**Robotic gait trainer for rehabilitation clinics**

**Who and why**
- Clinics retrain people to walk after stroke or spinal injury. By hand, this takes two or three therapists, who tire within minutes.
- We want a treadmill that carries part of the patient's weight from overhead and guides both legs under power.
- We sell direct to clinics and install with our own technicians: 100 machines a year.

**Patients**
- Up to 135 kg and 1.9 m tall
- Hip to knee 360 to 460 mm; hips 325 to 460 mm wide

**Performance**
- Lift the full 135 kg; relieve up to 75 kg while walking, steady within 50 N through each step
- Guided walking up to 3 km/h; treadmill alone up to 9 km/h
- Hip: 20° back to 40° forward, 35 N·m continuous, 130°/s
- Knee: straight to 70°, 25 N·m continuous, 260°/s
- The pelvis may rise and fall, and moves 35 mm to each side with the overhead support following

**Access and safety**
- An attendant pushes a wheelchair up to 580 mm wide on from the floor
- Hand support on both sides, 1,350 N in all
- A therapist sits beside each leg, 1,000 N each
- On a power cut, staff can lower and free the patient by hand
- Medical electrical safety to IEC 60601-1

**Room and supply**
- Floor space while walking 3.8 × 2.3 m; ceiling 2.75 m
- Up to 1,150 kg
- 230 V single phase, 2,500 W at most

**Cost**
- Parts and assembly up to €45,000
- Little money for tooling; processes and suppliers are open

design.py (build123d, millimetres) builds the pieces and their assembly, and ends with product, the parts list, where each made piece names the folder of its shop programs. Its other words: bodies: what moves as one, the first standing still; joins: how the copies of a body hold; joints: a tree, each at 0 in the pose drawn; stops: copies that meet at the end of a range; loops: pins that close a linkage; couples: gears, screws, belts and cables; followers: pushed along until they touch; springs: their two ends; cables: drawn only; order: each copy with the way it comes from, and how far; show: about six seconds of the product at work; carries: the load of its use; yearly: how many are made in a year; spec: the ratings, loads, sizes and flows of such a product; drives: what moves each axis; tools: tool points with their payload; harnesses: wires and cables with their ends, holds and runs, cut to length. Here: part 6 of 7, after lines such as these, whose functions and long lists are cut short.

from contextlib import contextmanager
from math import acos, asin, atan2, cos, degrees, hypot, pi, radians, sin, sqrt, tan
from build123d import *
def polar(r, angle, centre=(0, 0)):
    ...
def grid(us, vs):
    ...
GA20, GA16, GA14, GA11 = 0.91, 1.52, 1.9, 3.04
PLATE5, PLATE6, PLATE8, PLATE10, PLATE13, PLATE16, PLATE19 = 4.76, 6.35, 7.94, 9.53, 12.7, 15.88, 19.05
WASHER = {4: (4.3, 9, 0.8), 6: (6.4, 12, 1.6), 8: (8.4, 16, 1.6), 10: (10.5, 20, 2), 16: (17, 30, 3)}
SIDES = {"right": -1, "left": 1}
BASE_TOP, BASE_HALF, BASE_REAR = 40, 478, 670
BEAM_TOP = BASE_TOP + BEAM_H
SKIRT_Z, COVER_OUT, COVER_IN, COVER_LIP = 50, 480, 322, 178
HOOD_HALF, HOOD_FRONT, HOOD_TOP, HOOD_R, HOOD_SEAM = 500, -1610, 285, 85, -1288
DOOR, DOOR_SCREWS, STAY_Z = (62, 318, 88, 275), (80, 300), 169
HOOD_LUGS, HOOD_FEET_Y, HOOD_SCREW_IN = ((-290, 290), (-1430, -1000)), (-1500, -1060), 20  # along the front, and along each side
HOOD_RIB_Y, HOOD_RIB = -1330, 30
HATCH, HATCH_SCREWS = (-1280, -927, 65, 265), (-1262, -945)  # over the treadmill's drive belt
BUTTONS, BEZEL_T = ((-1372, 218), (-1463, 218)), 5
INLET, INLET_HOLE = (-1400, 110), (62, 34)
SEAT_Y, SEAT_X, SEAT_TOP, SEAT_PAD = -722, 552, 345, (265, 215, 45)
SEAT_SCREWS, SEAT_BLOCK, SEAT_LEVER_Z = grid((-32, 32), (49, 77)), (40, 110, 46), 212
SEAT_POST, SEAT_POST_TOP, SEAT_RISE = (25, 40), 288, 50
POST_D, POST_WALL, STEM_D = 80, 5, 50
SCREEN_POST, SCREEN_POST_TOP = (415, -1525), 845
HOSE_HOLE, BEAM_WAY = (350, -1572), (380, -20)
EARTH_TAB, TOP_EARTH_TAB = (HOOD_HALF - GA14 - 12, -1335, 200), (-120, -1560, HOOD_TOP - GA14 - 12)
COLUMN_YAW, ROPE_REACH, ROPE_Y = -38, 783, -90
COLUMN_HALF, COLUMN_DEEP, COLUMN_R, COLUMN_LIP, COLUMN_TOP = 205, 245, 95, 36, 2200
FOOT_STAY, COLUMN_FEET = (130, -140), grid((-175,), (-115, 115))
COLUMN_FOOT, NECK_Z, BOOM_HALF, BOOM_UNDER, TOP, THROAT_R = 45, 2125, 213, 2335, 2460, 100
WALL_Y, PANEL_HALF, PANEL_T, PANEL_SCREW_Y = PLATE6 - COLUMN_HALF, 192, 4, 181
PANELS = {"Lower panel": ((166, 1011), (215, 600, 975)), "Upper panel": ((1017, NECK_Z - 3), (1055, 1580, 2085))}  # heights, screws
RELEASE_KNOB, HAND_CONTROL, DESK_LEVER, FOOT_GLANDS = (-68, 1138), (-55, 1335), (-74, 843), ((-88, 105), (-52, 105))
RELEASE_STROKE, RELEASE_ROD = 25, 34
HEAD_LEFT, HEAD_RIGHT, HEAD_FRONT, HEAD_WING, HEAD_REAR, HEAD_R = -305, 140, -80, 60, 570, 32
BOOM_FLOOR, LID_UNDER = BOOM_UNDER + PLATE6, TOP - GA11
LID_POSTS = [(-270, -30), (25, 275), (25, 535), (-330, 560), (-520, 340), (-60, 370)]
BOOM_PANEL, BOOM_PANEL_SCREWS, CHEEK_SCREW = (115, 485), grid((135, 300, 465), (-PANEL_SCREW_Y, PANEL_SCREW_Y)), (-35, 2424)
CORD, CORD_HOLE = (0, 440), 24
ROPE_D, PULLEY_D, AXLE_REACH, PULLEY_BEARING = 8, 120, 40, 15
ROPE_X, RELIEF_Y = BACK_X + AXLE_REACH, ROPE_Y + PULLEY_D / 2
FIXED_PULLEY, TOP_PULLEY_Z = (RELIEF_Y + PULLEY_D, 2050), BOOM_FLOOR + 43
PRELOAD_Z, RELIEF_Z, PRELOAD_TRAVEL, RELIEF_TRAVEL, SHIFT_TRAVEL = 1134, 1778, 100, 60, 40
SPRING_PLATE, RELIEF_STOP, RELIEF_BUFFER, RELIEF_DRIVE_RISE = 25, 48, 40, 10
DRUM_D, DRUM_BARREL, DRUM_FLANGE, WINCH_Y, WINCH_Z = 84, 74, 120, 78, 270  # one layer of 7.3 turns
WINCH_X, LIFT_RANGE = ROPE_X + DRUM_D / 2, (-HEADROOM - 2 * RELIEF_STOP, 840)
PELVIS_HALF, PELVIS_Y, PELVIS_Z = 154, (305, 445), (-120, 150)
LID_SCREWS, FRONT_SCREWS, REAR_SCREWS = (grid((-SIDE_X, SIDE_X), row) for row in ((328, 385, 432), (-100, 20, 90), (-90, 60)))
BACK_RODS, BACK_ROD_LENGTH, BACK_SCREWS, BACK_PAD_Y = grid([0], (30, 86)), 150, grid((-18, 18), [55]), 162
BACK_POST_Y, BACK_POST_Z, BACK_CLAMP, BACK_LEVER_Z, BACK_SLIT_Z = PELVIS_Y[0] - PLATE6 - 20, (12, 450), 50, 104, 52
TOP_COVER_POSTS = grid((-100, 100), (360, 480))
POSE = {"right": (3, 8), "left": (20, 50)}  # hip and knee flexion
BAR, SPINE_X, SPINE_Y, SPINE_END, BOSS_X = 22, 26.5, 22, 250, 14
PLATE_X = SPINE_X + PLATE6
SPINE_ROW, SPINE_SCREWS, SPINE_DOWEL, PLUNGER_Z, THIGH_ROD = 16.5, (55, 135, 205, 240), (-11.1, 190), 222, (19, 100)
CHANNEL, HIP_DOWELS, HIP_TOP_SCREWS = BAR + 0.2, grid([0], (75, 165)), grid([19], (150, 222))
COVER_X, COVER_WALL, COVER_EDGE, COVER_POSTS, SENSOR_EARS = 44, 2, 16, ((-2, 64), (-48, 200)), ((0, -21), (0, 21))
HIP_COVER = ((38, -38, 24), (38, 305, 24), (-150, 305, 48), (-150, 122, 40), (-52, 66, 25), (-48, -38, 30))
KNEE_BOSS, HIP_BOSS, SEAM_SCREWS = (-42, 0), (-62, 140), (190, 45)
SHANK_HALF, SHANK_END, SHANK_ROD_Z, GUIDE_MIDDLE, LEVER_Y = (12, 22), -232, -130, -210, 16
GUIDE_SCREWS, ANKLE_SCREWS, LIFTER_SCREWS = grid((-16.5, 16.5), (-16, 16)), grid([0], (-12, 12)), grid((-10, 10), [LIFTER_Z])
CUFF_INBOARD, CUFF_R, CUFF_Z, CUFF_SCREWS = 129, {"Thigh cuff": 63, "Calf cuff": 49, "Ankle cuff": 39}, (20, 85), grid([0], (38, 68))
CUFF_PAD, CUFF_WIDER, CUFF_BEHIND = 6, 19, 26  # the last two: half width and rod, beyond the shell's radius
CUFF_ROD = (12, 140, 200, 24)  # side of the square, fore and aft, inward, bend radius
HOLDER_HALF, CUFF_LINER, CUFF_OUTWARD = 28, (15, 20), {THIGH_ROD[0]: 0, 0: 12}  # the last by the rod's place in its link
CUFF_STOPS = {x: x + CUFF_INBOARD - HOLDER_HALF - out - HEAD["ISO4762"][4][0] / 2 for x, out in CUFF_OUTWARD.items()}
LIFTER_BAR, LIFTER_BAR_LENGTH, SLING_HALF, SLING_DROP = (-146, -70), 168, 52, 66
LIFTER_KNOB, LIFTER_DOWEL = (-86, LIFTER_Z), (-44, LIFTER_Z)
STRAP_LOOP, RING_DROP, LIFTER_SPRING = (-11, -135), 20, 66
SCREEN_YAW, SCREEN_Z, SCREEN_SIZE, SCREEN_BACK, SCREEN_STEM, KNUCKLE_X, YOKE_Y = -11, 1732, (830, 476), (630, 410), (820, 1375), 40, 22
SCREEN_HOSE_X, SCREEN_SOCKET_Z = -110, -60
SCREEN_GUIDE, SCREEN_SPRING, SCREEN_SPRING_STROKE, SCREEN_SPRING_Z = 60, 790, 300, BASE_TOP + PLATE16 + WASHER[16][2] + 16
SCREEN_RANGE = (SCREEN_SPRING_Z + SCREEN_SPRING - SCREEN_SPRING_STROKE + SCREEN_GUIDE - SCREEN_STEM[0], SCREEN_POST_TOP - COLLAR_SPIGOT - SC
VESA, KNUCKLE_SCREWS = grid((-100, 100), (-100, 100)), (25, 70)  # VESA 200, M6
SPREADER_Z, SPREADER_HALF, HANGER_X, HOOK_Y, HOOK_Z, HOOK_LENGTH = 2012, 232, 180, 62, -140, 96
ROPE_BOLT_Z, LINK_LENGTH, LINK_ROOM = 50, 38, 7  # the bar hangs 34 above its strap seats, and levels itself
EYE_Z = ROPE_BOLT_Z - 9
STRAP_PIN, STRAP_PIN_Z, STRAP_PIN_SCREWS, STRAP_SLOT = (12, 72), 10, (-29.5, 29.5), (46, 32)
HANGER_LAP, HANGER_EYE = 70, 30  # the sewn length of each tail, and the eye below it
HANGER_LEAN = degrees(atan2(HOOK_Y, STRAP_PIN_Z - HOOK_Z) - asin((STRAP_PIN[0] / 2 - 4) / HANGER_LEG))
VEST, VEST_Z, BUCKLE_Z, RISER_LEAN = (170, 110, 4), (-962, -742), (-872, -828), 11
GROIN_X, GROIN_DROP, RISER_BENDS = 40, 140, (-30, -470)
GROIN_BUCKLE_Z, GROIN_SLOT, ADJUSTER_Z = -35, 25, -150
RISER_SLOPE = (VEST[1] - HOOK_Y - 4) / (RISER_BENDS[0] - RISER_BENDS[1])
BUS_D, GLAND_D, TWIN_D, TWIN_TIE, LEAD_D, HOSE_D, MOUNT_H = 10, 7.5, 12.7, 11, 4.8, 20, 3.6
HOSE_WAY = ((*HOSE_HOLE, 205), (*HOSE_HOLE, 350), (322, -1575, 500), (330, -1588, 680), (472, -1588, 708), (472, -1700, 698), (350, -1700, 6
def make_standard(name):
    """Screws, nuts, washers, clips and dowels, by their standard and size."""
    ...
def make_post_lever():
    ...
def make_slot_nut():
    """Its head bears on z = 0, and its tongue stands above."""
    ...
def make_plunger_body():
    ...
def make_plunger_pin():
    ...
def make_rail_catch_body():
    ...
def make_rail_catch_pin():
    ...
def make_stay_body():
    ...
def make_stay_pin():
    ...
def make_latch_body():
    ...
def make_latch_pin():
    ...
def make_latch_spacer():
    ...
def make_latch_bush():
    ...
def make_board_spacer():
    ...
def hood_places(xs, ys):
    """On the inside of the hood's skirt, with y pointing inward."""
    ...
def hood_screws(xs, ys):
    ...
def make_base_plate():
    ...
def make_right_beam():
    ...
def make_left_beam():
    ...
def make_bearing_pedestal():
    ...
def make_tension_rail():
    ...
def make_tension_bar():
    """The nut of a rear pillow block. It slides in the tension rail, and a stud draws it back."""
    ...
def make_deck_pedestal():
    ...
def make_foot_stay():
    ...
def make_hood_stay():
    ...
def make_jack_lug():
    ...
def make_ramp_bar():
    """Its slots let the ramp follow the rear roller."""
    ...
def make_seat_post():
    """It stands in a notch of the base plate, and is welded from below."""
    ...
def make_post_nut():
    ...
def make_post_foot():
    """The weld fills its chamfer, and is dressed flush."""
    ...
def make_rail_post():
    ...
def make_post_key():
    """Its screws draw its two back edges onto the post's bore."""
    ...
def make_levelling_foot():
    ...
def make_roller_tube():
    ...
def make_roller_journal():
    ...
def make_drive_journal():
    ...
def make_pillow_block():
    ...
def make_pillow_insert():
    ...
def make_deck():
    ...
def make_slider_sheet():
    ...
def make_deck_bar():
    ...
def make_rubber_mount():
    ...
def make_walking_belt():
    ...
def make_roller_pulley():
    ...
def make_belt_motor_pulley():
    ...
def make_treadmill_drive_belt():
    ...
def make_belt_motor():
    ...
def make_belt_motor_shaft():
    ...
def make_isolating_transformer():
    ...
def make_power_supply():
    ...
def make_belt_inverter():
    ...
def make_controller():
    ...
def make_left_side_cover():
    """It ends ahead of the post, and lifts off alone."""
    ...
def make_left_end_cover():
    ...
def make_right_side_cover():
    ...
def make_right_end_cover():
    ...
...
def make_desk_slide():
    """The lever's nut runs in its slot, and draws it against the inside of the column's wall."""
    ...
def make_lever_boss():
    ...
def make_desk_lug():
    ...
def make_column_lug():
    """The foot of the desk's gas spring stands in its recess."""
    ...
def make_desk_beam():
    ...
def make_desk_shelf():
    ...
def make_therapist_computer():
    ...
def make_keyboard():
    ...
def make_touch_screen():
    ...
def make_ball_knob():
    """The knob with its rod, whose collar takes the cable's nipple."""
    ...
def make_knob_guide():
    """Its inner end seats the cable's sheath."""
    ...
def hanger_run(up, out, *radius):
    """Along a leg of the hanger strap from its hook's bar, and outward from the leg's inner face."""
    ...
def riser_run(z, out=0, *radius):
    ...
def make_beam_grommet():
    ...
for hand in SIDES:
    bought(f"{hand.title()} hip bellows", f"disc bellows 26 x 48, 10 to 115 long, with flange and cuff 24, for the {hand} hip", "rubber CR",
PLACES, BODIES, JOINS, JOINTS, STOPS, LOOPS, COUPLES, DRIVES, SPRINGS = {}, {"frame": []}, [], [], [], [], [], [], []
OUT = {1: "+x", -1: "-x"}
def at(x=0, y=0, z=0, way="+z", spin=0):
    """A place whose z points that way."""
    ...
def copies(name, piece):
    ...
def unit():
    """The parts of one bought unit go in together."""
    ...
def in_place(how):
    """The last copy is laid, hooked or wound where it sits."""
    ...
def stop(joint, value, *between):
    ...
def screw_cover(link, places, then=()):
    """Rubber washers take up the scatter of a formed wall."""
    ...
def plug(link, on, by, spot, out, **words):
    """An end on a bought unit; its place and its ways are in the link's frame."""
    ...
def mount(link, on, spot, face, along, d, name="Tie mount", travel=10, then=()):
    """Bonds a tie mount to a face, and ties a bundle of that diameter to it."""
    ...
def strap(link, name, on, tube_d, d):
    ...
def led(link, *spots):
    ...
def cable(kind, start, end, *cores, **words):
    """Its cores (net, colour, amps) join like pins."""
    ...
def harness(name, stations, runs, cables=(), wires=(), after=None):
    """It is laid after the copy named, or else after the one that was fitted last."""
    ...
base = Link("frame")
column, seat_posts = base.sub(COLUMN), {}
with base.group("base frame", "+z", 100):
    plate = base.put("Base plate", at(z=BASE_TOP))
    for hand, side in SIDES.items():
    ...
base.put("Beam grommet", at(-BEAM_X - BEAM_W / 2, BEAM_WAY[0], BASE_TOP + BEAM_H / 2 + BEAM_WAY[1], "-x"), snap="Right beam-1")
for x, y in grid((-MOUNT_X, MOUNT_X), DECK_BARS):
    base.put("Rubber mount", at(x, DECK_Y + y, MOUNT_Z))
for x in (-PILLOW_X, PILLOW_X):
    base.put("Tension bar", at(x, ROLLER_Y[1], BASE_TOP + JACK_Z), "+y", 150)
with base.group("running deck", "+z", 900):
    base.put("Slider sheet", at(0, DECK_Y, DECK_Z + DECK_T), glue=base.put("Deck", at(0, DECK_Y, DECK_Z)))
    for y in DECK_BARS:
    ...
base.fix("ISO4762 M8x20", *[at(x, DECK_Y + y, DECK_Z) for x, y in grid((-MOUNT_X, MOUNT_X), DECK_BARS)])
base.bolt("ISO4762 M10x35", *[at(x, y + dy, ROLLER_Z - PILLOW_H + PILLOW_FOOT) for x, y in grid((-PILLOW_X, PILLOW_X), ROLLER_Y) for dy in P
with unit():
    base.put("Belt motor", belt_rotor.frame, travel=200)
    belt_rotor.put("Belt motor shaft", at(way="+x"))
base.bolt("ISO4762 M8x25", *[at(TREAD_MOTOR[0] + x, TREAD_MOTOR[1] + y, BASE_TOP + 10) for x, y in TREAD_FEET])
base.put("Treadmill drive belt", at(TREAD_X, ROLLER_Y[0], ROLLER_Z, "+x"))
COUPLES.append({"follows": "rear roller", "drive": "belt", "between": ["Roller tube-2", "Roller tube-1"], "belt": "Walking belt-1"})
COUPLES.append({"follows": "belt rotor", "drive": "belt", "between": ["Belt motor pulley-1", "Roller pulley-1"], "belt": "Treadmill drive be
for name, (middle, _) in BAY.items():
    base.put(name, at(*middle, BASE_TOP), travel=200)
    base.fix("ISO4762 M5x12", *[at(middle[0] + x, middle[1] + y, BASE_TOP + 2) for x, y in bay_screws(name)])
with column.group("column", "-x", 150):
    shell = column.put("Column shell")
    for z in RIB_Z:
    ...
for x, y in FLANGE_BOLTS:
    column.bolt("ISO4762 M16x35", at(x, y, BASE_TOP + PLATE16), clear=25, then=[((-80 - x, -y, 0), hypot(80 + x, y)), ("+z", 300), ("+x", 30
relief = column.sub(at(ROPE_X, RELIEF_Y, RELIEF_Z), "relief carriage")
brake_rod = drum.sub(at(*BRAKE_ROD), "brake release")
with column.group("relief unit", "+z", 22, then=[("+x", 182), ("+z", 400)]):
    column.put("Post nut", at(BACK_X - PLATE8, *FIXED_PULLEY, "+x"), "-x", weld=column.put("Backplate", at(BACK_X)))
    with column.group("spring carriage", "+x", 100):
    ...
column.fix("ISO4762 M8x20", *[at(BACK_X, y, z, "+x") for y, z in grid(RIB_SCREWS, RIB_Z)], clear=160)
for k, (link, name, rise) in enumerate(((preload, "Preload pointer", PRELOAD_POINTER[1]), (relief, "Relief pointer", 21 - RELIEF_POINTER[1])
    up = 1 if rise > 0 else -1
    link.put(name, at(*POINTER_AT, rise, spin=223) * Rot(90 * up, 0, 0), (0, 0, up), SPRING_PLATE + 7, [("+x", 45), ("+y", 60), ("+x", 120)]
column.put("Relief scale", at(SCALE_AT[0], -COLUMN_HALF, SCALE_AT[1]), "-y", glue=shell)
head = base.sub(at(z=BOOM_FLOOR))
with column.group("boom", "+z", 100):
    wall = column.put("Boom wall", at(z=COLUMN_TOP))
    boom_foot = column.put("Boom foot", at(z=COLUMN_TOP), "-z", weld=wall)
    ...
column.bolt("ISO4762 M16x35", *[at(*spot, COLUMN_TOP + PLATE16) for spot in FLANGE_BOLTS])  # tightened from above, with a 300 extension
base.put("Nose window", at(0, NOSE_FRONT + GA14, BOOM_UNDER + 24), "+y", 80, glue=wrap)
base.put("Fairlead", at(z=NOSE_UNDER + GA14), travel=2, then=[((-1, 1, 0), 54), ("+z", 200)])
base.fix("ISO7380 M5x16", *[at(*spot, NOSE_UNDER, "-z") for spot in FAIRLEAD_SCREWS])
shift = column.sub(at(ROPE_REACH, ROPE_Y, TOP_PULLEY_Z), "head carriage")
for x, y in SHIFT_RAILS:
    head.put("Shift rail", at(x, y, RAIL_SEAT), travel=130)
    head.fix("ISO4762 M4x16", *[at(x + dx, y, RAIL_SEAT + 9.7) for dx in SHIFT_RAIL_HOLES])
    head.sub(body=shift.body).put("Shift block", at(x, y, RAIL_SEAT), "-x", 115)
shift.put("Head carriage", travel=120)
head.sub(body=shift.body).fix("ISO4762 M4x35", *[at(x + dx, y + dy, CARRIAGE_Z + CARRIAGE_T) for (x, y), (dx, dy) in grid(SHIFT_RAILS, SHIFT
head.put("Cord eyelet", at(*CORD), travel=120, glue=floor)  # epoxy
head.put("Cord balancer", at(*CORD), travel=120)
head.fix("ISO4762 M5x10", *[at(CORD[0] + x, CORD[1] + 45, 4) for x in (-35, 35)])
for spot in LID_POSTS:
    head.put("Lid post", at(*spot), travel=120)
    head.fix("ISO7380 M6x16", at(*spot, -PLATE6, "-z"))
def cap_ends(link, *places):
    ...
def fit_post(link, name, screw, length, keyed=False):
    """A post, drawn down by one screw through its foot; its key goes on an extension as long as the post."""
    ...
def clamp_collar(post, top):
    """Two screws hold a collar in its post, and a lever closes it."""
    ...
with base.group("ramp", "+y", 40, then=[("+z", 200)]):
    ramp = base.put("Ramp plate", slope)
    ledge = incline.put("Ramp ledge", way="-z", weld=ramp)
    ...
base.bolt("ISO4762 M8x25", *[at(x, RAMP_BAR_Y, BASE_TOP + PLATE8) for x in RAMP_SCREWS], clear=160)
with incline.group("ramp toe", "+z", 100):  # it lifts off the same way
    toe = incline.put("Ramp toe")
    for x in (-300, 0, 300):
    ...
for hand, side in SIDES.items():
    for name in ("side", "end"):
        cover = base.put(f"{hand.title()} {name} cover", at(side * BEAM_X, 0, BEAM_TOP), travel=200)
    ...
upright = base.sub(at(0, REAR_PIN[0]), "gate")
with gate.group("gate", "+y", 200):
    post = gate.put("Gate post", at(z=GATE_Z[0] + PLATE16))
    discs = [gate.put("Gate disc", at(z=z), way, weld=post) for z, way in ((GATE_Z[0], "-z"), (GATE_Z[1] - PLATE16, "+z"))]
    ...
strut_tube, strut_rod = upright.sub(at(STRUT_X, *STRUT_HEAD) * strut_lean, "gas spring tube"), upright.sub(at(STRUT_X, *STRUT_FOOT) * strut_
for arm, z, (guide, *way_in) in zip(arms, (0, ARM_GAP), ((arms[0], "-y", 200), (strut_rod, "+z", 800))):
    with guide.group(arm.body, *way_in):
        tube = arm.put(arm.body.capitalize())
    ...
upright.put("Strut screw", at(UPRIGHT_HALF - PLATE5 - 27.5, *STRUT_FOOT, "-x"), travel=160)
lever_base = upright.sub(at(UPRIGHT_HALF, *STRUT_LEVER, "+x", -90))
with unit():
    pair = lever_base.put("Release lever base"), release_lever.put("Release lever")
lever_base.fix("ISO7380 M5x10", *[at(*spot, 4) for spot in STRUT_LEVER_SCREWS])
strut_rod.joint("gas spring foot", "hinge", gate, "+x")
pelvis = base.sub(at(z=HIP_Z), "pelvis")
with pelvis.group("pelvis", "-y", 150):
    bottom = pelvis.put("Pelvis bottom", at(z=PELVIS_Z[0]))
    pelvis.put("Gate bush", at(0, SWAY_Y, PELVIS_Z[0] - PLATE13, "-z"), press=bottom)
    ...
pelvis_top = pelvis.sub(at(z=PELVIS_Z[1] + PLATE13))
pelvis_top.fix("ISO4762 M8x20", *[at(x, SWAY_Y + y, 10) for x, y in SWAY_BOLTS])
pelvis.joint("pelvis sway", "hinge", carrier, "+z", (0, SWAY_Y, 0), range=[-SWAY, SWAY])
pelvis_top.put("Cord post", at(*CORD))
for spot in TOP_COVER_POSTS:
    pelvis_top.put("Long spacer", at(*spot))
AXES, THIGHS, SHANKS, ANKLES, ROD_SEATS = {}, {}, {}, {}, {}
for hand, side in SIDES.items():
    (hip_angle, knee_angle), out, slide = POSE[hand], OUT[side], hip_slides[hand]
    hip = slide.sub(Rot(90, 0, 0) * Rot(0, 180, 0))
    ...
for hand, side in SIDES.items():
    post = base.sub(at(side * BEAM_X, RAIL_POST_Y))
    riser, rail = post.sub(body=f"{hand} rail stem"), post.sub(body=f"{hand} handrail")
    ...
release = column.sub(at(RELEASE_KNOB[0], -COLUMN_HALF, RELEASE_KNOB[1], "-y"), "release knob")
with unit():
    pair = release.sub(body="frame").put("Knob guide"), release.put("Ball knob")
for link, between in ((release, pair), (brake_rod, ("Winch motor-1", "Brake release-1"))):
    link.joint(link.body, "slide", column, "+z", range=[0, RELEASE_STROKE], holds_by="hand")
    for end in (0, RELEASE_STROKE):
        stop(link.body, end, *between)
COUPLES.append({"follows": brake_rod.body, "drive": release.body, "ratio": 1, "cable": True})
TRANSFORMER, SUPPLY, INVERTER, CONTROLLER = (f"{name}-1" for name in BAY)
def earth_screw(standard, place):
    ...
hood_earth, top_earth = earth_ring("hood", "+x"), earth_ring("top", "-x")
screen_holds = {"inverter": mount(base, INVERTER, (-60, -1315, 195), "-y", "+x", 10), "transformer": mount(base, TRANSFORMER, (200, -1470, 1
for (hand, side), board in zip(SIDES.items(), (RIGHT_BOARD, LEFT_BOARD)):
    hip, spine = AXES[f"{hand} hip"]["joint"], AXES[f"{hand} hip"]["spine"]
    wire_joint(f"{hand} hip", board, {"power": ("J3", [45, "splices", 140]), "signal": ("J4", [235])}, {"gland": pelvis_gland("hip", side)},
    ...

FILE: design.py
# Covers of the base, column, boom and pelvis
with base.group("hood skirt", "+z", 300):
    skirt = base.put("Hood front")
    walls = [base.put(f"{hand.title()} hood side", at(side * (HOOD_HALF - GA14 / 2)), "-z", weld=skirt) for hand, side in SIDES.items()]
    hood_corner = base.put("Hood corner", at(z=HOOD_TOP), weld=skirt)
    for name, z, places in (("Hood lug", HOOD_TOP - GA14, hood_places(*HOOD_LUGS)), ("Hood foot", BASE_TOP, hood_places((), HOOD_FEET_Y))):
        for place in places:
            base.sub(place).put(name, at(z=z), "+y", weld=skirt if place.position.Y < HOOD_SEAM else walls[place.position.X > 0])
    base.put("Earth tab", at(*EARTH_TAB), "-x", weld=skirt)
    for spot in BUTTONS:
        base.put("Button bezel", at(-HOOD_HALF, *spot, "-x"))
        base.put("Push button", at(-HOOD_HALF - BEZEL_T, *spot, "-x"))
        base.put("Button nut", at(GA14 - HOOD_HALF, *spot, "+x"))
    base.put("Mains inlet", at(HOOD_HALF, *INLET, "+x"), snap=skirt)
    base.put("Hose grommet", at(*HOSE_HOLE, HOOD_TOP), snap=hood_corner)
    hood_screw = earth_screw("ISO4762 M5x10", at(*EARTH_TAB, "-x"))
base.fix("ISO7380 M5x16", *[at(*spot, BASE_TOP + GA11) for spot in hood_screws((), HOOD_FEET_Y)])
harness("Hood earth", {"base": hood_earth, "hood": plug(base, hood_screw, "ring M5", EARTH_TAB, "-z", row="-x")},
        [["base", 210, "hood"]], wires=[["PE", "base.1", "hood.1", "1.5 mm2 green-yellow"]], after=hood_earth["on"])
base.put("Service door", at(0, HOOD_FRONT), "-y")
base.put("Side hatch", at(HOOD_HALF), "+x")
base.fix("ISO7380 M6x12", *[at(x, HOOD_FRONT - GA14, STAY_Z, "-y") for x in DOOR_SCREWS], *[at(HOOD_HALF + GA14, y, STAY_Z, "+x") for y in HATCH_SCREWS])
column.put("Foot cover", at(z=BEAM_TOP), travel=130, then=[("-y", 400)])
column.fix("ISO7380 M5x10", at(*FOOT_STAY, BEAM_TOP + GA14))
for name, (_, heights) in PANELS.items():
    column.put(name, way="-y", travel=420)
    column.fix("ISO7380 M5x10", *[at(PANEL_T, y, z, "+x") for y, z in grid((-PANEL_SCREW_Y, PANEL_SCREW_Y), heights)])
for side in (-1, 1):
    column.put("Neck strip", at(-82, side * COLUMN_HALF, NECK_Z, spin=90 - 90 * side), (0, side, 0), glue=shell)
column.put("Boom panel", at(z=BOOM_UNDER), "-z")
column.fix("ISO7380 M5x10", *[at(*spot, BOOM_UNDER - PANEL_T, "-z") for spot in BOOM_PANEL_SCREWS])
with base.group("boom lid", "+z", 130):
    base.put("Lid tab", at(HEAD_LEFT + GA11, *CHEEK_SCREW), "-z", weld=base.put("Boom lid", at(z=LID_UNDER)))
base.fix("ISO7380 M6x12", *[at(*spot, TOP) for spot in LID_POSTS], at(HEAD_LEFT, *CHEEK_SCREW, "-x"))
back = pelvis.sub(at(0, BACK_PAD_Y), "back pad")
with pelvis.group("back rest", "-y", 60):
    front = pelvis.put("Pelvis front", at(0, PELVIS_Y[0]))
    back_post = pelvis.put("Back post", at(0, PELVIS_Y[0] - PLATE6), "-y")
    clamp = pelvis.put("Back clamp", at(0, BACK_POST_Y), "-y")
    pelvis.fix("ISO4762 M8x45", *[at(x, PELVIS_Y[0], z, "+y") for x, z in BACK_SCREWS])
    with back.group(back.body, "-y", 110):
        back_plate = back.put("Back plate")
        rods = [back.put("Back rod", at(x, PLATE13, z, "+y")) for x, z in BACK_RODS]
        back.fix("ISO10642 M6x25", *[at(x, 0, z, "-y") for x, z in BACK_RODS])
    washers = cap_ends(back, *[at(x, PLATE13 + BACK_ROD_LENGTH, z, "+y") for x, z in BACK_RODS])
    pelvis.put("Post lever", at(-25, BACK_POST_Y - BACK_CLAMP / 2, BACK_LEVER_Z, "-x"))
pelvis.fix("ISO7380 M6x16", *[at(x, PELVIS_Y[0] - PLATE6, z, "-y") for x, z in FRONT_SCREWS])
back.put("Back pad", at(0, 0, 80, "-y"), glue=back_plate)
span = [round(y - BACK_PAD_Y - PLATE13, 2) for y in (PELVIS_Y[0] - BACK_ROD_LENGTH, BACK_POST_Y - BACK_CLAMP)]
back.joint("back pad depth", "slide", pelvis, "+y", (0, 90, BACK_RODS[1][1]), range=span, holds_by=[clamp, rods[1]], after={"harness swing": -2})
stop("back pad depth", span[0], washers[1], front)
stop("back pad depth", span[1], back_plate, clamp)
pelvis.put("Small pad", at(0, BACK_POST_Y, 410, "-y"), glue=back_post)
pelvis_top.put("Pelvis cover", travel=140)
screw_cover(pelvis_top, [at(*spot, 62) for spot in TOP_COVER_POSTS])


def fit_cuff(link, seat, name, side, rod_x, lever_y):
    """A cuff that slides on its bent rod, which a lever clamps in the link. The patient's leg moves it; the knob locks it for training without sway."""
    rod = link.sub(at(side * rod_x, CUFF_R[name] + CUFF_BEHIND) * Rot(0, 90 + 90 * side, 0), f"{hand} {name.lower()} rod")
    holder = link.sub(at(-side * CUFF_INBOARD, CUFF_R[name] + CUFF_BEHIND), f"{hand} {name.lower()}")
    with link.group(holder.body, "+y", 110):
        bent = rod.put("Cuff rod")
        stop_screw, = rod.fix("ISO4762 M4x10", at(CUFF_STOPS[rod_x], CUFF_ROD[0] / 2, 0, "+y"))
        with holder.group(f"{holder.body} holder", OUT[-side], 110):
            block = holder.put("Cuff holder")
            for end in (-1, 1):
                holder.put("Cuff liner", at(end * HOLDER_HALF, way=OUT[end]), travel=25, press=block)
        washer, = cap_ends(rod, at(CUFF_ROD[2], way="+x"))
        holder.put("Star knob", at(z=-23, way="-z"))
        shell = holder.put(name, way="-y")
        holder.fix("ISO10642 M5x12", *[at(x, -11 - PLATE5, z, "-y") for x, z in CUFF_SCREWS])
        holder.put(f"{name} pad", way="-y", travel=110, glue=shell)
        holder.put(f"{name} strap", glue=shell)  # hook and loop tape all round the shell, opened for each patient
        in_place("wound")
    lever = link.put("Clamp lever", at(side * (rod_x + 26), lever_y, 0, OUT[side], -90 + 20 * side), travel=25)
    home = SPINE_Y + CUFF_ROD[3] - CUFF_R[name] - CUFF_BEHIND - 2  # the bend meets the hole's mouth
    rod.joint(rod.body, "slide", link, "+y", range=[home, CUFF_ROD[1]], holds_by=[lever, bent], comes_out=True)
    stop(rod.body, home, bent, seat)
    span = [-CUFF_OUTWARD[rod_x], CUFF_ROD[2] - rod_x - CUFF_INBOARD - HOLDER_HALF]
    holder.joint(holder.body, "slide", rod, OUT[-side], range=span, holds_by="load")
    for end, met in zip(span, (stop_screw, washer)):
        stop(holder.body, end, block, met)


# Drive covers, cuffs and foot lifters
for hand, side in SIDES.items():
    thigh, shank, hip = THIGHS[hand], SHANKS[hand], AXES[f"{hand} hip"]["joint"]
    for half, (x, z) in grid((-1, 1), HIP_TOP_SCREWS):
        hip.fix("ISO7089 M4", at(half * x, SPINE_Y, z, "+y"))
        hip.put("Hip cover spacer", at(half * x, SPINE_Y + WASHER[4][2], z, "+y", 30), travel=10)
    for joint, names in ((hip, ("Left hip cover", "Right hip cover")), (thigh, ("Right thigh cover", "Left thigh cover"))):
        for half, name in zip((-1, 1), names):
            cover = joint.put(name, Rot(0, 0, 90 - 90 * half) * Plane.YZ.location, travel=50)
            screw_cover(joint, [at(half * COVER_X, *spot, OUT[half]) for spot in COVER_POSTS], [("-z" if joint is hip else "-y", 400)])
            if joint is thigh:
                for z in SEAM_SCREWS:
                    if half < 0:
                        thigh.put("Seam strap", seam_place(z), "+x")
                    screw_cover(thigh, [seam_screw(z, half)])
            else:
                screw_cover(hip, [at(half * x, HIP_COVER[0][0] - x * tan(radians(3)), z, "+y") for x, z in HIP_TOP_SCREWS])
                if half == side:
                    hip.put("Small pad", at(half * COVER_X, -5, 10, OUT[half]), travel=20, glue=cover)
                else:
                    hip.put("Hole plug", at(half * COVER_X, 0, THIGH_ROD[1], OUT[half]), travel=10, snap=cover)
    anchor = hip.sub(at(side * PLATE_X, 0, THIGH_ROD[1], OUT[side]))
    anchor.put("Strap sleeve", travel=20)
    hip.put("Pelvic strap", at(z=THIGH_ROD[1]) * Rot(0, 90 + 90 * side, 0))
    in_place("wound")
    anchor.put("End washer", at(z=14), travel=10)
    anchor.fix("ISO7380 M6x25", at(z=16))
    inner = -side * (SHANK_HALF[0] + PLATE8)
    shank.put("Lifter arm", at(inner + side * PLATE8 / 2), OUT[-side])
    shank.fix("ISO4762 M6x20", *[at(inner, *spot, OUT[-side]) for spot in LIFTER_SCREWS])
    with shank.group(f"{hand} foot lifter", OUT[-side], 20):
        crank = shank.put("Lifter crank", at(inner - side * PLATE8 / 2))
        shank.fix("ISO2338 6x16", at(inner - side * PLATE8, *LIFTER_DOWEL, OUT[side]), press=crank)
        bar = shank.put("Lifter bar", at(inner - side * PLATE8, *LIFTER_BAR, OUT[-side]))
        shank.fix("ISO4762 M6x20", at(inner, *LIFTER_BAR, OUT[side]))
        cap_ends(shank, at(inner - side * (PLATE8 + LIFTER_BAR_LENGTH), *LIFTER_BAR, OUT[-side]))
    shank.put("Star knob", at(-side * SHANK_HALF[0], *LIFTER_KNOB, OUT[side]), travel=20)
    fit_cuff(thigh.sub(at(z=THIGH_ROD[1])), AXES[f"{hand} knee"]["spine", side], "Thigh cuff", side, THIGH_ROD[0], 0)
    fit_cuff(shank.sub(at(z=SHANK_ROD_Z)), ROD_SEATS[hand][0], "Calf cuff", side, 0, LEVER_Y)
    fit_cuff(ANKLES[hand], ROD_SEATS[hand][1], "Ankle cuff", side, 0, LEVER_Y)
    lifter, rings, top = shank.sub(at(-side * CUFF_INBOARD, *LIFTER_BAR)), [], STRAP_LOOP[1] - RING_DROP + 1.8
    sling_z = top - LIFTER_SPRING - RING_DROP + 1.8
    for x in (-SLING_HALF, SLING_HALF):
        spring = lifter.put("Lifter spring", at(x, STRAP_LOOP[0], top), "-y")
        for place in (at(x, *STRAP_LOOP), at(x, STRAP_LOOP[0], sling_z, "-z", 90)):
            rings.append(lifter.put("Strap ring", place, linked=spring))
            in_place("opened")
        lock = lifter.put("Ladder lock", at(x, STRAP_LOOP[0] + 1.9, -59), "-y")
        lifter.put("Lifter strap", at(x), tie=[bar, rings[-2], lock])
        in_place("threaded")
    lifter.put("Foot sling", at(0, STRAP_LOOP[0], sling_z), tie=rings[1::2])
    in_place("threaded")

# Seats and patient's screen
for hand, side in SIDES.items():
    seat, seat_post = base.sub(at(side * SEAT_X, SEAT_Y, spin=90 - 90 * side), f"{hand} seat"), seat_posts[hand]
    block = seat.put("Seat block", travel=260)
    nut = seat.put("Slot nut", at(-PLATE5 - SEAT_POST[0], 0, SEAT_LEVER_Z, "+x"), "-x", 20)
    with seat.group(seat.body, "+x", 280):
        bracket = seat.put("Seat bracket")
        for y in (-78, 78):
            seat.put("Seat gusset", at(0, y), "-x", weld=bracket)
        seat.put("Seat pad", at(5 - SEAT_PAD[0] / 2, 0, SEAT_TOP - SEAT_PAD[2]), glue=bracket)
    seat.fix("ISO4762 M8x20", *[at(0, *spot, "+x") for spot in SEAT_SCREWS])
    seat.put("Post lever", at(0, 0, SEAT_LEVER_Z, "+x", 40))  # it clamps the post between bracket and nut
    seat.joint(f"{hand} seat height", "slide", base, "+z", (-PLATE5, 0, SEAT_LEVER_Z), range=[0, SEAT_RISE], holds_by=[bracket, seat_post])
    stop(f"{hand} seat height", 0, block, plate)
    stop(f"{hand} seat height", SEAT_RISE, nut, seat_post)
screen_post = base.sub(at(*SCREEN_POST, spin=SCREEN_YAW))
screen_stem = screen_post.sub(body="screen stem")
screen = screen_stem.sub(at(0, YOKE_Y, SCREEN_Z))
screen_tube, *_, post_screw = fit_post(screen_post.sub(at(z=BASE_TOP)), "Screen post", "ISO4762 M16x35", SCREEN_POST_TOP - BASE_TOP)
screen_post.put("Post ring", at(z=HOOD_TOP), travel=570, rests=hood_corner)
with screen_post.group(screen_stem.body, "+z", 800):
    stem = screen_stem.put("Screen stem", at(z=SCREEN_STEM[0]))
    screen_stem.put("Screen crank", at(z=SCREEN_STEM[1]), weld=stem)
    screen_stem.put("Screen knuckle", at(KNUCKLE_X, 0, SCREEN_STEM[1] + PLATE8))
    screen_stem.fix("ISO4762 M10x20", at(KNUCKLE_X, 0, SCREEN_STEM[1], "-z"))
    collar = screen_post.put("Post collar", at(z=SCREEN_POST_TOP), "-z", 200)
    guide = screen_stem.put("Screen guide", at(z=SCREEN_STEM[0]), "-z", glue=stem)  # retaining compound
    with unit():
        pair = screen_stem.put("Screen spring tube", at(z=SCREEN_STEM[0] - SCREEN_GUIDE), "-z"), screen_post.put("Screen spring rod", at(z=SCREEN_SPRING_Z), rests=post_screw)
clamp_collar(screen_post, SCREEN_POST_TOP)
screen_stem.joint("screen height", "slide", base, "+z", (0, 0, SCREEN_POST_TOP), range=SCREEN_RANGE, holds_by=[collar, stem])
stop("screen height", SCREEN_RANGE[0], *pair)
stop("screen height", SCREEN_RANGE[1], guide, collar)
screen.put("Screen yoke", way="+y")
screen_stem.fix("ISO4762 M8x20", *[at(KNUCKLE_X, YOKE_Y + PLATE6, SCREEN_STEM[1] + PLATE8 + z, "+y") for z in KNUCKLE_SCREWS])
screen.put("Patient screen", at(0, PLATE6), "+y")
for x, z in VESA:
    screen.put("Screen spacer", at(x, 0, z, "-y"))
screen_holds["post"] = strap(screen_post.sub(at(z=SCREEN_POST_TOP - 35, spin=-34)), "Post strap", screen_tube, POST_D, HOSE_D)
screen_holds["screen"] = mount(screen, "Patient screen-1", (SCREEN_HOSE_X, PLATE6, -195), "-y", "+z", HOSE_D)
screen.put("Screen cover", at(0, 28, 0, "-y"), travel=90)
screen.fix("ISO7089 M6", *[at(x, -42, z, "-y") for x, z in VESA])
screen.fix("ISO7380 M6x12", *[at(x, -42 - WASHER[6][2], z, "-y") for x, z in VESA], white=True)

# The hood's top closes the drive bay last. Its earth lead is long enough to stand it up on its front edge
with base.group("hood top", "+z", 200):
    top = base.put("Hood top")
    base.put("Hood rib", at(0, HOOD_RIB_Y, HOOD_TOP - GA14 - HOOD_RIB / 2), "-z", weld=top)  # stitched
    for side in SIDES.values():
        base.put("Hood gusset", at(side * (COVER_IN + GA14 / 2)), "-z", weld=top)
    base.put("Earth tab", at(*TOP_EARTH_TAB, "-x"), "-z", weld=top)
    top_screw = earth_screw("ISO4762 M5x10", at(*TOP_EARTH_TAB, "-z"))
harness("Hood top earth", {"base": top_earth, "top": plug(base, top_screw, "ring M5", TOP_EARTH_TAB, "-x", row="-z")},
        [["base", 520, *led(base, (-270, -1575, 150)), "top"]], wires=[["PE", "base.1", "top.1", "1.5 mm2 flex green-yellow"]], after=top_earth["on"])
base.fix("ISO7380 M5x10", *[at(*spot, HOOD_TOP) for spot in hood_screws(*HOOD_LUGS)], white=True)

# Spreader and harness, on the rope. A hanger strap's tails are box-stitched to it under their sleeves; the risers' tails run back through adjusters
spreader = base.sub(at(z=SPREADER_Z), "spreader")
rope_end = spreader.sub(at(z=EYE_Z), "rope end")
with spreader.group("harness", "-y", 400):
    bar = spreader.put("Spreader bar", at(z=35))
    for face, way in ((-1, "-y"), (1, "+y")):
        spreader.put("Link spacer", at(0, face * LINK_ROOM, ROPE_BOLT_Z, way), (0, -face, 0), 14, [("+z", 50)])
    rope_end.put("Rope link", at(spin=90))
    spreader.put("Rope bolt", at(0, -25, ROPE_BOLT_Z, "-y"), travel=70)
    spreader.fix("ISO7089 M10", at(0, 25, ROPE_BOLT_Z, "+y"), clear=20)
    spreader.fix("ISO7040 M10", at(0, 25 + WASHER[10][2], ROPE_BOLT_Z, "+y"), clear=15)
    risers = []
    for side in (-1, 1):
        hanger = spreader.sub(at(side * HANGER_X))
        hanger.put("Strap pin", at(z=STRAP_PIN_Z), OUT[side], 100)
        hanger.fix("ISO7380 M4x12", *[at(x, way="-z") for x in STRAP_PIN_SCREWS])  # with thread locker
        spreader.put("Spreader plug", at(side * SPREADER_HALF, 0, 35, OUT[side]), press=bar)
        hooks = {face: hanger.put("Snap hook", at(0, face * HOOK_Y, HOOK_Z, spin=90 - 90 * side), "-z") for face in (-1, 1)}
        sleeves = [hanger.put("Hanger sleeve", at(spin=90 - 90 * face) * Pos(0, *hanger_run(HANGER_EYE, 0)) * Rot(HANGER_LEAN, 0, 0), OUT[side]) for face in hooks]
        hanger.put("Hanger strap", tie=hooks.values(), sew=sleeves)
        in_place("threaded")
        for face, hook in hooks.items():
            riser = spreader.sub(at(side * HANGER_X, face * HOOK_Y, HOOK_Z - HOOK_LENGTH) * Rot(0, side * RISER_LEAN, 90 - 90 * face))
            adjuster = riser.put("Riser adjuster", at(0, *riser_run(ADJUSTER_Z, -0.1)) * Rot(degrees(atan2(RISER_SLOPE, 1)), 0, 0), "+y")
            risers.append(riser.put("Harness riser", tie=[hook, adjuster]))
            in_place("threaded")
    vest = spreader.put("Harness vest", at(z=VEST_Z[0]), "-z", 100, sew=risers)
    for z in BUCKLE_Z:
        buckle = spreader.put("Vest buckle", at(0, -VEST[1] - 2, z, "-y"))
        for side in (-1, 1):
            spreader.put("Buckle tab", at(0, -VEST[1], z, "-y", 90 - 90 * side), sew=vest, tie=buckle)
            in_place("threaded")
    for side in (-1, 1):
        groin = spreader.sub(at(side * GROIN_X, 0, VEST_Z[0]))
        buckle = groin.put("Groin buckle", at(0, VEST[2] - VEST[1], GROIN_BUCKLE_Z, "-y"))
        groin.put("Anchor strap", at(0, -VEST[1], GROIN_BUCKLE_Z + GROIN_SLOT), sew=vest, tie=buckle)
        in_place("threaded")
        cushioned = groin.put("Groin strap", sew=vest, tie=buckle)
        in_place("threaded")
        groin.put("Groin pad", way=OUT[side], glue=cushioned)
        spreader.put("Ladder lock", at(side * (VEST[0] + 5.1), 20, VEST_Z[0] + 30, "+y", 90), OUT[side], sew=vest)  # for the pelvic strap
shift.sub(body=rope_end.body).joint("lift", "cord", shift, "-z", range=LIFT_RANGE)
spreader.joint("harness swing", "hinge", rope_end, "+x", (0, 0, EYE_Z), slack=True, holds_by="load")
COUPLES.append({"follows": "lift", "drive": "winch", "ratio": pi * DRUM_D / 360, "drum": "Winch drum-1"})  # the relief carriage adds twice its travel


def reeve(link, centre, across, start, end):
    """Points of the rope round a pulley, from one angle to another; 0 is across, 90 is up."""
    points, sense = [], 1 if end > start else -1
    for angle in range(start, end + sense, 45 * sense):
        (a, z), (da, dz) = polar(PULLEY_D / 2, angle), polar(1, angle + 90 * sense)
        points.append([link.body, column.point(centre[0] + a * across[0], centre[1] + a * across[1], centre[2] + z), column.way((da * across[0], da * across[1], dz))])
    return points


ROPE = [["frame", column.point(ROPE_X, FIXED_PULLEY[0] + PULLEY_D / 2, WINCH_Z), [0, 0, 1]],
        *reeve(column, (ROPE_X, *FIXED_PULLEY), (0, 1), 0, 180), *reeve(relief, (ROPE_X, RELIEF_Y, RELIEF_Z + SPRING_PLATE + 120), (0, 1), 0, -180),
        *reeve(column, (ROPE_X + PULLEY_D / 2, ROPE_Y, TOP_PULLEY_Z), (1, 0), 180, 90), *reeve(shift, (ROPE_REACH - PULLEY_D / 2, ROPE_Y, TOP_PULLEY_Z), (1, 0), 90, 0)]
ROPE_FALL = [ROPE[-1], [rope_end.body, rope_end.point(z=LINK_LENGTH + 2), [0, 0, -1]]]
RELEASE_CABLE = [[link.body, link.point(*spot), link.way(way)] for link, spot, way in (
    (release, (0, 0, -RELEASE_ROD), "-z"), (column, (RELEASE_KNOB[0], -150, RELEASE_KNOB[1]), "+y"), (column, (-35, -80, 1060), (0, 1, -3)), (column, (-35, 55, 760), "-z"),
    (brake_rod.sub(body="frame"), (0, 0, RELEASE_STROKE + 35), "-z"), (brake_rod, (0, 0, 15), "-z"))]

STRUT_CABLE = [[link.body, link.point(*spot), link.way(way)] for link, spot, way in ((lever_base, (0, 0, 10), "-z"), (upright, (15, 20, 880), "-z"), (strut_rod, (0, 18, 54), "-z"))]
BALANCE_CORD = [["frame", head.point(*CORD, 20), [0, 0, -1]], ["pelvis", pelvis_top.point(*CORD, 130), [0, 0, -1]]]


def stride():
    """Two strides at 1.7 km/h: hip and knee flexion at each sixth of the gait cycle, the left leg half a cycle on."""
    cycle, moves = [(3, 8), (-10, 8), (-6, 38), (20, 58), (28, 12), (18, 14)], []
    for k in range(1, 13):
        move = {"gate": 0, "belt": 235 * k, "pelvis sway": round(-3 * cos(pi * k / 3), 1), "rope shift": round(-30 * cos(pi * k / 3)),
                "orthosis lift": 2 * (k % 3 == 0), "relief": -8 * (k % 3 == 0), "winch": -20 * (k % 3 == 0)}
        for hand, phase in (("right", k), ("left", k + 3)):
            move[f"{hand} hip"], move[f"{hand} knee"] = (a - b for a, b in zip(cycle[phase % 6], POSE[hand]))
            for name, share in zip(CUFF_R, (0.3, 0.6, 0.85)):  # in stance, the cuffs give way to the sway
                move[f"{hand} {name.lower()}"] = round(30 * share * max(0, cos(pi * phase / 3)))
        moves.append({"move": move, "seconds": 0.5, "steady": True})
    return moves


# The hose to the patient's screen
harness("Screen", {"controller": plug(base, CONTROLLER, "HDMI", (-245, -1295, 95), "-y", row="+x", after=CONTROLLER),
                   "supply": plug(base, SUPPLY, "pluggable 5.08 2", (-190, -1427.5, 80), "+y", row="+x", after=CONTROLLER),
                   **screen_holds, "picture": plug(screen, "Patient screen-1", "HDMI", (-148, PLATE6 - 9, SCREEN_SOCKET_Z), "-z", row="+x"),
                   "power": plug(screen, "Patient screen-1", "barrel", (-180, PLATE6 - 9, SCREEN_SOCKET_Z), "-z")},
        [["controller", 250, "inverter"], ["supply", 230, "inverter"], ["inverter", 315, "transformer"],
         {"via": ["transformer", 1118, *led(base, *HOSE_WAY), "post"], "cover": "conduit 15", "dressed": True},  # it keeps its loop by its own stiffness
         {"via": ["post", 745, *led(base, (345, -1570, 1150)), "screen"], "cover": "conduit 15"},
         ["screen", 120, "picture"], ["screen", 140, "power"]],
        [{"kind": "HDMI cable", "d": 6, "from": "controller", "to": "picture"}, cable("2x0.75 cable", "supply", "power", ("SCREEN_48V", "red", 1.5), ("GND", "black", 1.5))],
        after=screen_holds["screen"]["tie"])


if __name__ == "__main__":
    assembly = Compound(children=[
        *copies("Base plate", make_base_plate()),  # Base plate
        *copies("Bearing pedestal", make_bearing_pedestal()),  # Bearing pedestal
        *copies("Tension rail", make_tension_rail()),  # Tension rail
        *copies("Deck pedestal", make_deck_pedestal()),  # Deck pedestal
        *copies("Seat post", make_seat_post()),  # Seat post
        *copies("Right beam", make_right_beam()),  # Right beam
        *copies("Post nut", make_post_nut()),  # Post nut
        *copies("Left beam", make_left_beam()),  # Left beam
        *copies("Foot stay", make_foot_stay()),  # Foot stay
        *copies("Hood stay", make_hood_stay()),  # Hood stay
        *copies("Levelling foot", make_levelling_foot()),  # Levelling foot
        *copies("Beam grommet", make_beam_grommet()),  # Beam grommet
        *copies("Rubber mount", make_rubber_mount()),  # Rubber mount
        *copies("Tension bar", make_tension_bar()),  # Tension bar
        *copies("Deck", make_deck()),  # Deck
        *copies("Slider sheet", make_slider_sheet()),  # Slider sheet
        *copies("Deck bar", make_deck_bar()),  # Deck bar
        *copies("Wood screw 5x30", make_standard("WOOD 5x30")),  # Wood screw 5x30
        *copies("Walking belt", make_walking_belt()),  # Walking belt
        *copies("Roller tube", make_roller_tube()),  # Roller tube
        *copies("Drive journal", make_drive_journal()),  # Drive journal
        *copies("Roller journal", make_roller_journal()),  # Roller journal
        *copies("Pillow block", make_pillow_block()),  # Pillow block
        *copies("Pillow insert", make_pillow_insert()),  # Pillow insert
        *copies("Set screw M6x6", make_standard("ISO4026 M6x6")),  # Set screw M6x6
        *copies("Cap screw M8x20", make_standard("ISO4762 M8x20")),  # Cap screw M8x20
        *copies("Washer M10", make_standard("ISO7089 M10")),  # Washer M10
        *copies("Cap screw M10x35", make_standard("ISO4762 M10x35")),  # Cap screw M10x35
        *copies("Stud M8x60", make_standard("ROD M8x60")),  # Stud M8x60
        *copies("Jack lug", make_jack_lug()),  # Jack lug
        *copies("Washer M8", make_standard("ISO7089 M8")),  # Washer M8
        *copies("Lock nut M8", make_standard("ISO7040 M8")),  # Lock nut M8
        *copies("Belt motor", make_belt_motor()),  # Belt motor
        *copies("Belt motor shaft", make_belt_motor_shaft()),  # Belt motor shaft
        *copies("Cap screw M8x25", make_standard("ISO4762 M8x25")),  # Cap screw M8x25
        *copies("Belt motor pulley", make_belt_motor_pulley()),  # Belt motor pulley
        *copies("Roller pulley", make_roller_pulley()),  # Roller pulley
        *copies("Treadmill drive belt", make_treadmill_drive_belt()),  # Treadmill drive belt
        *copies("Isolating transformer", make_isolating_transformer()),  # Isolating transformer
        *copies("Cap screw M5x12", make_standard("ISO4762 M5x12")),  # Cap screw M5x12
        *copies("Power supply", make_power_supply()),  # Power supply
        *copies("Belt inverter", make_belt_inverter()),  # Belt inverter
        *copies("Controller", make_controller()),  # Controller
        *copies("Column shell", make_column_shell()),  # Column shell
        *copies("Column rib", make_column_rib()),  # Column rib
        *copies("Column foot", make_column_foot()),  # Column foot
        *copies("Column cap", make_column_cap()),  # Column cap
        *copies("Column header", make_column_header()),  # Column header
        *copies("Column lug", make_column_lug()),  # Column lug
        *copies("Hinge bracket", make_hinge_bracket()),  # Hinge bracket
        *copies("Latch bracket", make_latch_bracket()),  # Latch bracket
        *copies("Washer M16", make_standard("ISO7089 M16")),  # Washer M16
        *copies("Cap screw M16x35", make_standard("ISO4762 M16x35")),  # Cap screw M16x35
        *copies("Backplate", make_backplate()),  # Backplate
        *copies("Spring plate", make_spring_plate()),  # Spring plate
        *copies("Guide bush", make_guide_bush()),  # Guide bush
        *copies("Spring eye", make_spring_eye()),  # Spring eye
        *copies("Rope force sensor", make_rope_force_sensor()),  # Rope force sensor
        *copies("Pulley hanger", make_pulley_hanger()),  # Pulley hanger
        *copies("Rope pulley", make_rope_pulley()),  # Rope pulley
        *copies("Pulley bearing outer", make_pulley_bearing_outer()),  # Pulley bearing outer
        *copies("Pulley bearing inner", make_pulley_bearing_inner()),  # Pulley bearing inner
        *copies("Pulley axle", make_pulley_axle()),  # Pulley axle
        *copies("Rope guard", make_rope_guard()),  # Rope guard
        *copies("Cap screw M16x80", make_standard("ISO4762 M16x80")),  # Cap screw M16x80
        *copies("Guide rod", make_guide_rod()),  # Guide rod
        *copies("Guide block", make_guide_block()),  # Guide block
        *copies("Relief buffer", make_relief_buffer()),  # Relief buffer
        *copies("Cap screw M5x60", make_standard("ISO4762 M5x60")),  # Cap screw M5x60
        *copies("Winch motor", make_winch_motor()),  # Winch motor
        *copies("Winch shaft", make_winch_shaft()),  # Winch shaft
        *copies("Brake release", make_brake_release()),  # Brake release
        *copies("Winch drum", make_winch_drum()),  # Winch drum
        *copies("Dowel 8x70", make_standard("ISO2338 8x70")),  # Dowel 8x70
        *copies("Rope presser", make_rope_presser()),  # Rope presser
        *copies("Button screw M5x10", make_standard("ISO7380 M5x10")),  # Button screw M5x10
        *copies("Board spacer", make_board_spacer()),  # Board spacer
        *copies("Stop board", make_stop_board()),  # Stop board
        *copies("Cap screw M3x6", make_standard("ISO4762 M3x6")),  # Cap screw M3x6
        *copies("Preload drive", make_preload_drive()),  # Preload drive
        *copies("Preload drive rod", make_preload_drive_rod()),  # Preload drive rod
        *copies("Cap screw M6x70", make_standard("ISO4762 M6x70")),  # Cap screw M6x70
        *copies("Relief drive", make_relief_drive()),  # Relief drive
        *copies("Relief drive rod", make_relief_drive_rod()),  # Relief drive rod
        *copies("Relief spring", make_relief_spring()),  # Relief spring
        *copies("Preload pointer", make_preload_pointer()),  # Preload pointer
        *copies("Relief pointer", make_relief_pointer()),  # Relief pointer
        *copies("Relief scale", make_relief_scale()),  # Relief scale
        *copies("Boom wall", make_boom_wall()),  # Boom wall
        *copies("Boom foot", make_boom_foot()),  # Boom foot
        *copies("Pulley lug", make_pulley_lug()),  # Pulley lug
        *copies("Boom floor", make_boom_floor()),  # Boom floor
        *copies("Rail pad", make_rail_pad()),  # Rail pad
        *copies("Head cheek", make_head_cheek()),  # Head cheek
        *copies("Head wall", make_head_wall()),  # Head wall
        *copies("Nose wrap", make_nose_wrap()),  # Nose wrap
        *copies("Nose end", make_nose_end()),  # Nose end
        *copies("Nose window", make_nose_window()),  # Nose window
        *copies("Fairlead", make_fairlead()),  # Fairlead
        *copies("Button screw M5x16", make_standard("ISO7380 M5x16")),  # Button screw M5x16
        *copies("Shift rail", make_shift_rail()),  # Shift rail
        *copies("Cap screw M4x16", make_standard("ISO4762 M4x16")),  # Cap screw M4x16
        *copies("Shift block", make_shift_block()),  # Shift block
        *copies("Head carriage", make_head_carriage()),  # Head carriage
        *copies("Cap screw M4x35", make_standard("ISO4762 M4x35")),  # Cap screw M4x35
        *copies("Cap screw M16x70", make_standard("ISO4762 M16x70")),  # Cap screw M16x70
        *copies("Rod coupling", make_rod_coupling()),  # Rod coupling
        *copies("Shift drive", make_shift_drive()),  # Shift drive
        *copies("Shift drive rod", make_shift_drive_rod()),  # Shift drive rod
        *copies("Button screw M6x16", make_standard("ISO7380 M6x16")),  # Button screw M6x16
        *copies("Cord eyelet", make_cord_eyelet()),  # Cord eyelet
        *copies("Cord balancer", make_cord_balancer()),  # Cord balancer
        *copies("Cap screw M5x10", make_standard("ISO4762 M5x10")),  # Cap screw M5x10
        *copies("Lid post", make_lid_post()),  # Lid post
        *copies("Ramp plate", make_ramp_plate()),  # Ramp plate
        *copies("Ramp ledge", make_ramp_ledge()),  # Ramp ledge
        *copies("Ramp rib", make_ramp_rib()),  # Ramp rib
        *copies("Ramp bar", make_ramp_bar()),  # Ramp bar
        *copies("Ramp kerb", make_ramp_kerb()),  # Ramp kerb
        *copies("Ramp mat", make_ramp_mat()),  # Ramp mat
        *copies("Ramp toe", make_ramp_toe()),  # Ramp toe
        *copies("Ramp toe rib", make_ramp_toe_rib()),  # Ramp toe rib
        *copies("Ramp toe kerb", make_ramp_toe_kerb()),  # Ramp toe kerb
        *copies("Ramp toe mat", make_ramp_toe_mat()),  # Ramp toe mat
        *copies("Right side cover", make_right_side_cover()),  # Right side cover
        *copies("Right end cover", make_right_end_cover()),  # Right end cover
        *copies("Pin washer", make_pin_washer()),  # Pin washer
        *copies("Cover pin", make_cover_pin()),  # Cover pin
        *copies("Rail post", make_rail_post()),  # Rail post
        *copies("Post foot", make_post_foot()),  # Post foot
        *copies("Dowel 10x20", make_standard("ISO2338 10x20")),  # Dowel 10x20
        *copies("Post key", make_post_key()),  # Post key
        *copies("Countersunk screw M6x12", make_standard("ISO10642 M6x12")),  # Countersunk screw M6x12
        *copies("Cap screw M16x45", make_standard("ISO4762 M16x45")),  # Cap screw M16x45
        *copies("Post ring", make_post_ring()),  # Post ring
        *copies("Left side cover", make_left_side_cover()),  # Left side cover
        *copies("Left end cover", make_left_end_cover()),  # Left end cover
        *copies("Gate post", make_gate_post()),  # Gate post
        *copies("Gate disc", make_gate_disc()),  # Gate disc
        *copies("Gate arm", make_gate_arm()),  # Gate arm
        *copies("Right upright half", make_right_upright_half()),  # Right upright half
        *copies("Left upright half", make_left_upright_half()),  # Left upright half
        *copies("Strut boss", make_strut_boss()),  # Strut boss
        *copies("Upright front", make_upright_front()),  # Upright front
        *copies("Latch keeper", make_latch_keeper()),  # Latch keeper
        *copies("Latch bush", make_latch_bush()),  # Latch bush
        *copies("Gate bush", make_gate_bush()),  # Gate bush
        *copies("Hinge shaft", make_hinge_shaft()),  # Hinge shaft
        *copies("End washer", make_end_washer()),  # End washer
        *copies("Dowel 12x30", make_standard("ISO2338 12x30")),  # Dowel 12x30
        *copies("Latch spacer", make_latch_spacer()),  # Latch spacer
        *copies("Latch body", make_latch_body()),  # Latch body
        *copies("Latch pin", make_latch_pin()),  # Latch pin
        *copies("Stay body", make_stay_body()),  # Stay body
        *copies("Stay pin", make_stay_pin()),  # Stay pin
        *copies("Gate sensor", make_gate_sensor()),  # Gate sensor
        *copies("Lower arm", make_lower_arm()),  # Lower arm
        *copies("Arm boss", make_arm_boss()),  # Arm boss
        *copies("Arm bush", make_arm_bush()),  # Arm bush
        *copies("Pivot pin", make_pivot_pin()),  # Pivot pin
        *copies("Upper arm", make_upper_arm()),  # Upper arm
        *copies("Strut lug", make_strut_lug()),  # Strut lug
        *copies("Gas spring rod", make_gas_spring_rod()),  # Gas spring rod
        *copies("Gas spring tube", make_gas_spring_tube()),  # Gas spring tube
        *copies("Strut screw", make_strut_screw()),  # Strut screw
        *copies("Release lever base", make_release_lever_base()),  # Release lever base
        *copies("Release lever", make_release_lever()),  # Release lever
        *copies("Carrier", make_carrier()),  # Carrier
        *copies("Carrier end", make_carrier_end()),  # Carrier end
        *copies("Pelvis bottom", make_pelvis_bottom()),  # Pelvis bottom
        *copies("Pelvis side", make_pelvis_side()),  # Pelvis side
        *copies("Cap screw M6x25", make_standard("ISO4762 M6x25")),  # Cap screw M6x25
        *copies("Slide bar", make_slide_bar()),  # Slide bar
        *copies("Pelvis top", make_pelvis_top()),  # Pelvis top
        *copies("Hip carriage", make_hip_carriage()),  # Hip carriage
        *copies("Slide bush", make_slide_bush()),  # Slide bush
        *copies("Width nut", make_width_nut()),  # Width nut
        *copies("Width screw", make_width_screw()),  # Width screw
        *copies("Bar end plate", make_bar_end_plate()),  # Bar end plate
        *copies("Handwheel", make_handwheel()),  # Handwheel
        *copies("Dowel 4x24", make_standard("ISO2338 4x24")),  # Dowel 4x24
        *copies("Pelvis rear", make_pelvis_rear()),  # Pelvis rear
        *copies("Leg drive board", make_leg_drive_board()),  # Leg drive board
        *copies("Sway pin", make_sway_pin()),  # Sway pin
        *copies("Dowel 8x30", make_standard("ISO2338 8x30")),  # Dowel 8x30
        *copies("Sway drive", make_sway_drive()),  # Sway drive
        *copies("Sway drive output", make_sway_drive_output()),  # Sway drive output
        *copies("Cord post", make_cord_post()),  # Cord post
        *copies("Long spacer", make_long_spacer()),  # Long spacer
        *copies("Shank link", make_shank_link()),  # Shank link
        *copies("Knee shutter", make_knee_shutter()),  # Knee shutter
        *copies("Button screw M4x25", make_standard("ISO7380 M4x25")),  # Button screw M4x25
        *copies("Shank slider", make_shank_slider()),  # Shank slider
        *copies("Shank guide", make_shank_guide()),  # Shank guide
        *copies("Button screw M5x45", make_standard("ISO7380 M5x45")),  # Button screw M5x45
        *copies("Ankle clamp", make_ankle_clamp()),  # Ankle clamp
        *copies("Cap screw M6x30", make_standard("ISO4762 M6x30")),  # Cap screw M6x30
        *copies("Cap screw M4x10", make_standard("ISO4762 M4x10")),  # Cap screw M4x10
        *copies("Plunger body", make_plunger_body()),  # Plunger body
        *copies("Plunger pin", make_plunger_pin()),  # Plunger pin
        *copies("Joint axle", make_joint_axle()),  # Joint axle
        *copies("Needle bearing", make_needle_bearing()),  # Needle bearing
        *copies("Nut housing", make_nut_housing()),  # Nut housing
        *copies("Trunnion pin", make_trunnion_pin()),  # Trunnion pin
        *copies("Set screw M4x4", make_standard("ISO4026 M4x4")),  # Set screw M4x4
        *copies("Nut bearing outer", make_nut_bearing_outer()),  # Nut bearing outer
        *copies("Nut bearing inner", make_nut_bearing_inner()),  # Nut bearing inner
        *copies("Motor plate", make_motor_plate()),  # Motor plate
        *copies("Button screw M4x12", make_standard("ISO7380 M4x12")),  # Button screw M4x12
        *copies("Ball nut", make_ball_nut()),  # Ball nut
        *copies("Nut pulley", make_nut_pulley()),  # Nut pulley
        *copies("Shaft nut", make_shaft_nut()),  # Shaft nut
        *copies("Leg motor", make_leg_motor()),  # Leg motor
        *copies("Leg motor rotor", make_leg_motor_rotor()),  # Leg motor rotor
        *copies("Leg motor pulley", make_leg_motor_pulley()),  # Leg motor pulley
        *copies("Leg belt", make_leg_belt()),  # Leg belt
        *copies("Ball screw", make_ball_screw()),  # Ball screw
        *copies("Drive force sensor", make_drive_force_sensor()),  # Drive force sensor
        *copies("Drive fork", make_drive_fork()),  # Drive fork
        *copies("Fork pin", make_fork_pin()),  # Fork pin
        *copies("Retaining clip 8", make_standard("DIN6799 8")),  # Retaining clip 8
        *copies("Joint bearing outer", make_joint_bearing_outer()),  # Joint bearing outer
        *copies("Joint bearing inner", make_joint_bearing_inner()),  # Joint bearing inner
        *copies("Joint spine", make_joint_spine()),  # Joint spine
        *copies("Dowel 5x50", make_standard("ISO2338 5x50")),  # Dowel 5x50
        *copies("Thigh bar", make_thigh_bar()),  # Thigh bar
        *copies("Joint plate", make_joint_plate()),  # Joint plate
        *copies("Trunnion bush", make_trunnion_bush()),  # Trunnion bush
        *copies("Cover spacer", make_cover_spacer()),  # Cover spacer
        *copies("Joint potentiometer", make_joint_potentiometer()),  # Joint potentiometer
        *copies("Potentiometer shaft", make_potentiometer_shaft()),  # Potentiometer shaft
        *copies("Button screw M3x6", make_standard("ISO7380 M3x6")),  # Button screw M3x6
        *copies("Hip guard", make_hip_guard()),  # Hip guard
        *copies("Right hip bellows", make_right_hip_bellows()),  # Right hip bellows
        *copies("Hip arm", make_hip_arm()),  # Hip arm
        *copies("Dowel 8x50", make_standard("ISO2338 8x50")),  # Dowel 8x50
        *copies("Button screw M4x8", make_standard("ISO7380 M4x8")),  # Button screw M4x8
        *copies("Cap screw M8x30", make_standard("ISO4762 M8x30")),  # Cap screw M8x30
        *copies("Left hip bellows", make_left_hip_bellows()),  # Left hip bellows
        *copies("Rail stem", make_rail_stem()),  # Rail stem
        *copies("Stem plug", make_stem_plug()),  # Stem plug
        *copies("Index plate", make_index_plate()),  # Index plate
        *copies("Post collar", make_post_collar()),  # Post collar
        *copies("Rail spring tube", make_rail_spring_tube()),  # Rail spring tube
        *copies("Rail spring rod", make_rail_spring_rod()),  # Rail spring rod
        *copies("Stem guide", make_stem_guide()),  # Stem guide
        *copies("Button screw M6x12", make_standard("ISO7380 M6x12")),  # Button screw M6x12
        *copies("Post lever", make_post_lever()),  # Post lever
        *copies("Rail head", make_rail_head()),  # Rail head
        *copies("Handrail", make_handrail()),  # Handrail
        *copies("Rail plug", make_rail_plug()),  # Rail plug
        *copies("Emergency stop box", make_emergency_stop_box()),  # Emergency stop box
        *copies("Emergency stop button", make_emergency_stop_button()),  # Emergency stop button
        *copies("Set screw M8x12", make_standard("ISO4026 M8x12")),  # Set screw M8x12
        *copies("Stem cap", make_stem_cap()),  # Stem cap
        *copies("Countersunk screw M8x20", make_standard("ISO10642 M8x20")),  # Countersunk screw M8x20
        *copies("Rail catch body", make_rail_catch_body()),  # Rail catch body
        *copies("Rail catch pin", make_rail_catch_pin()),  # Rail catch pin
        *copies("Desk cheek", make_desk_cheek()),  # Desk cheek
        *copies("Desk beam", make_desk_beam()),  # Desk beam
        *copies("Desk lug", make_desk_lug()),  # Desk lug
        *copies("Desk shelf", make_desk_shelf()),  # Desk shelf
        *copies("Desk spring tube", make_desk_spring_tube()),  # Desk spring tube
        *copies("Desk spring rod", make_desk_spring_rod()),  # Desk spring rod
        *copies("Touch screen", make_touch_screen()),  # Touch screen
        *copies("Therapist computer", make_therapist_computer()),  # Therapist computer
        *copies("Desk key", make_desk_key()),  # Desk key
        *copies("Desk slide", make_desk_slide()),  # Desk slide
        *copies("White screw M8x25", make_standard("ISO7380 M8x25")),  # White screw M8x25
        *copies("Slot nut", make_slot_nut()),  # Slot nut
        *copies("Lever boss", make_lever_boss()),  # Lever boss
        *copies("Keyboard", make_keyboard()),  # Keyboard
        *copies("Knob guide", make_knob_guide()),  # Knob guide
        *copies("Ball knob", make_ball_knob()),  # Ball knob
        *copies("Desk stop box", make_desk_stop_box()),  # Desk stop box
        *copies("Desk stop button", make_desk_stop_button()),  # Desk stop button
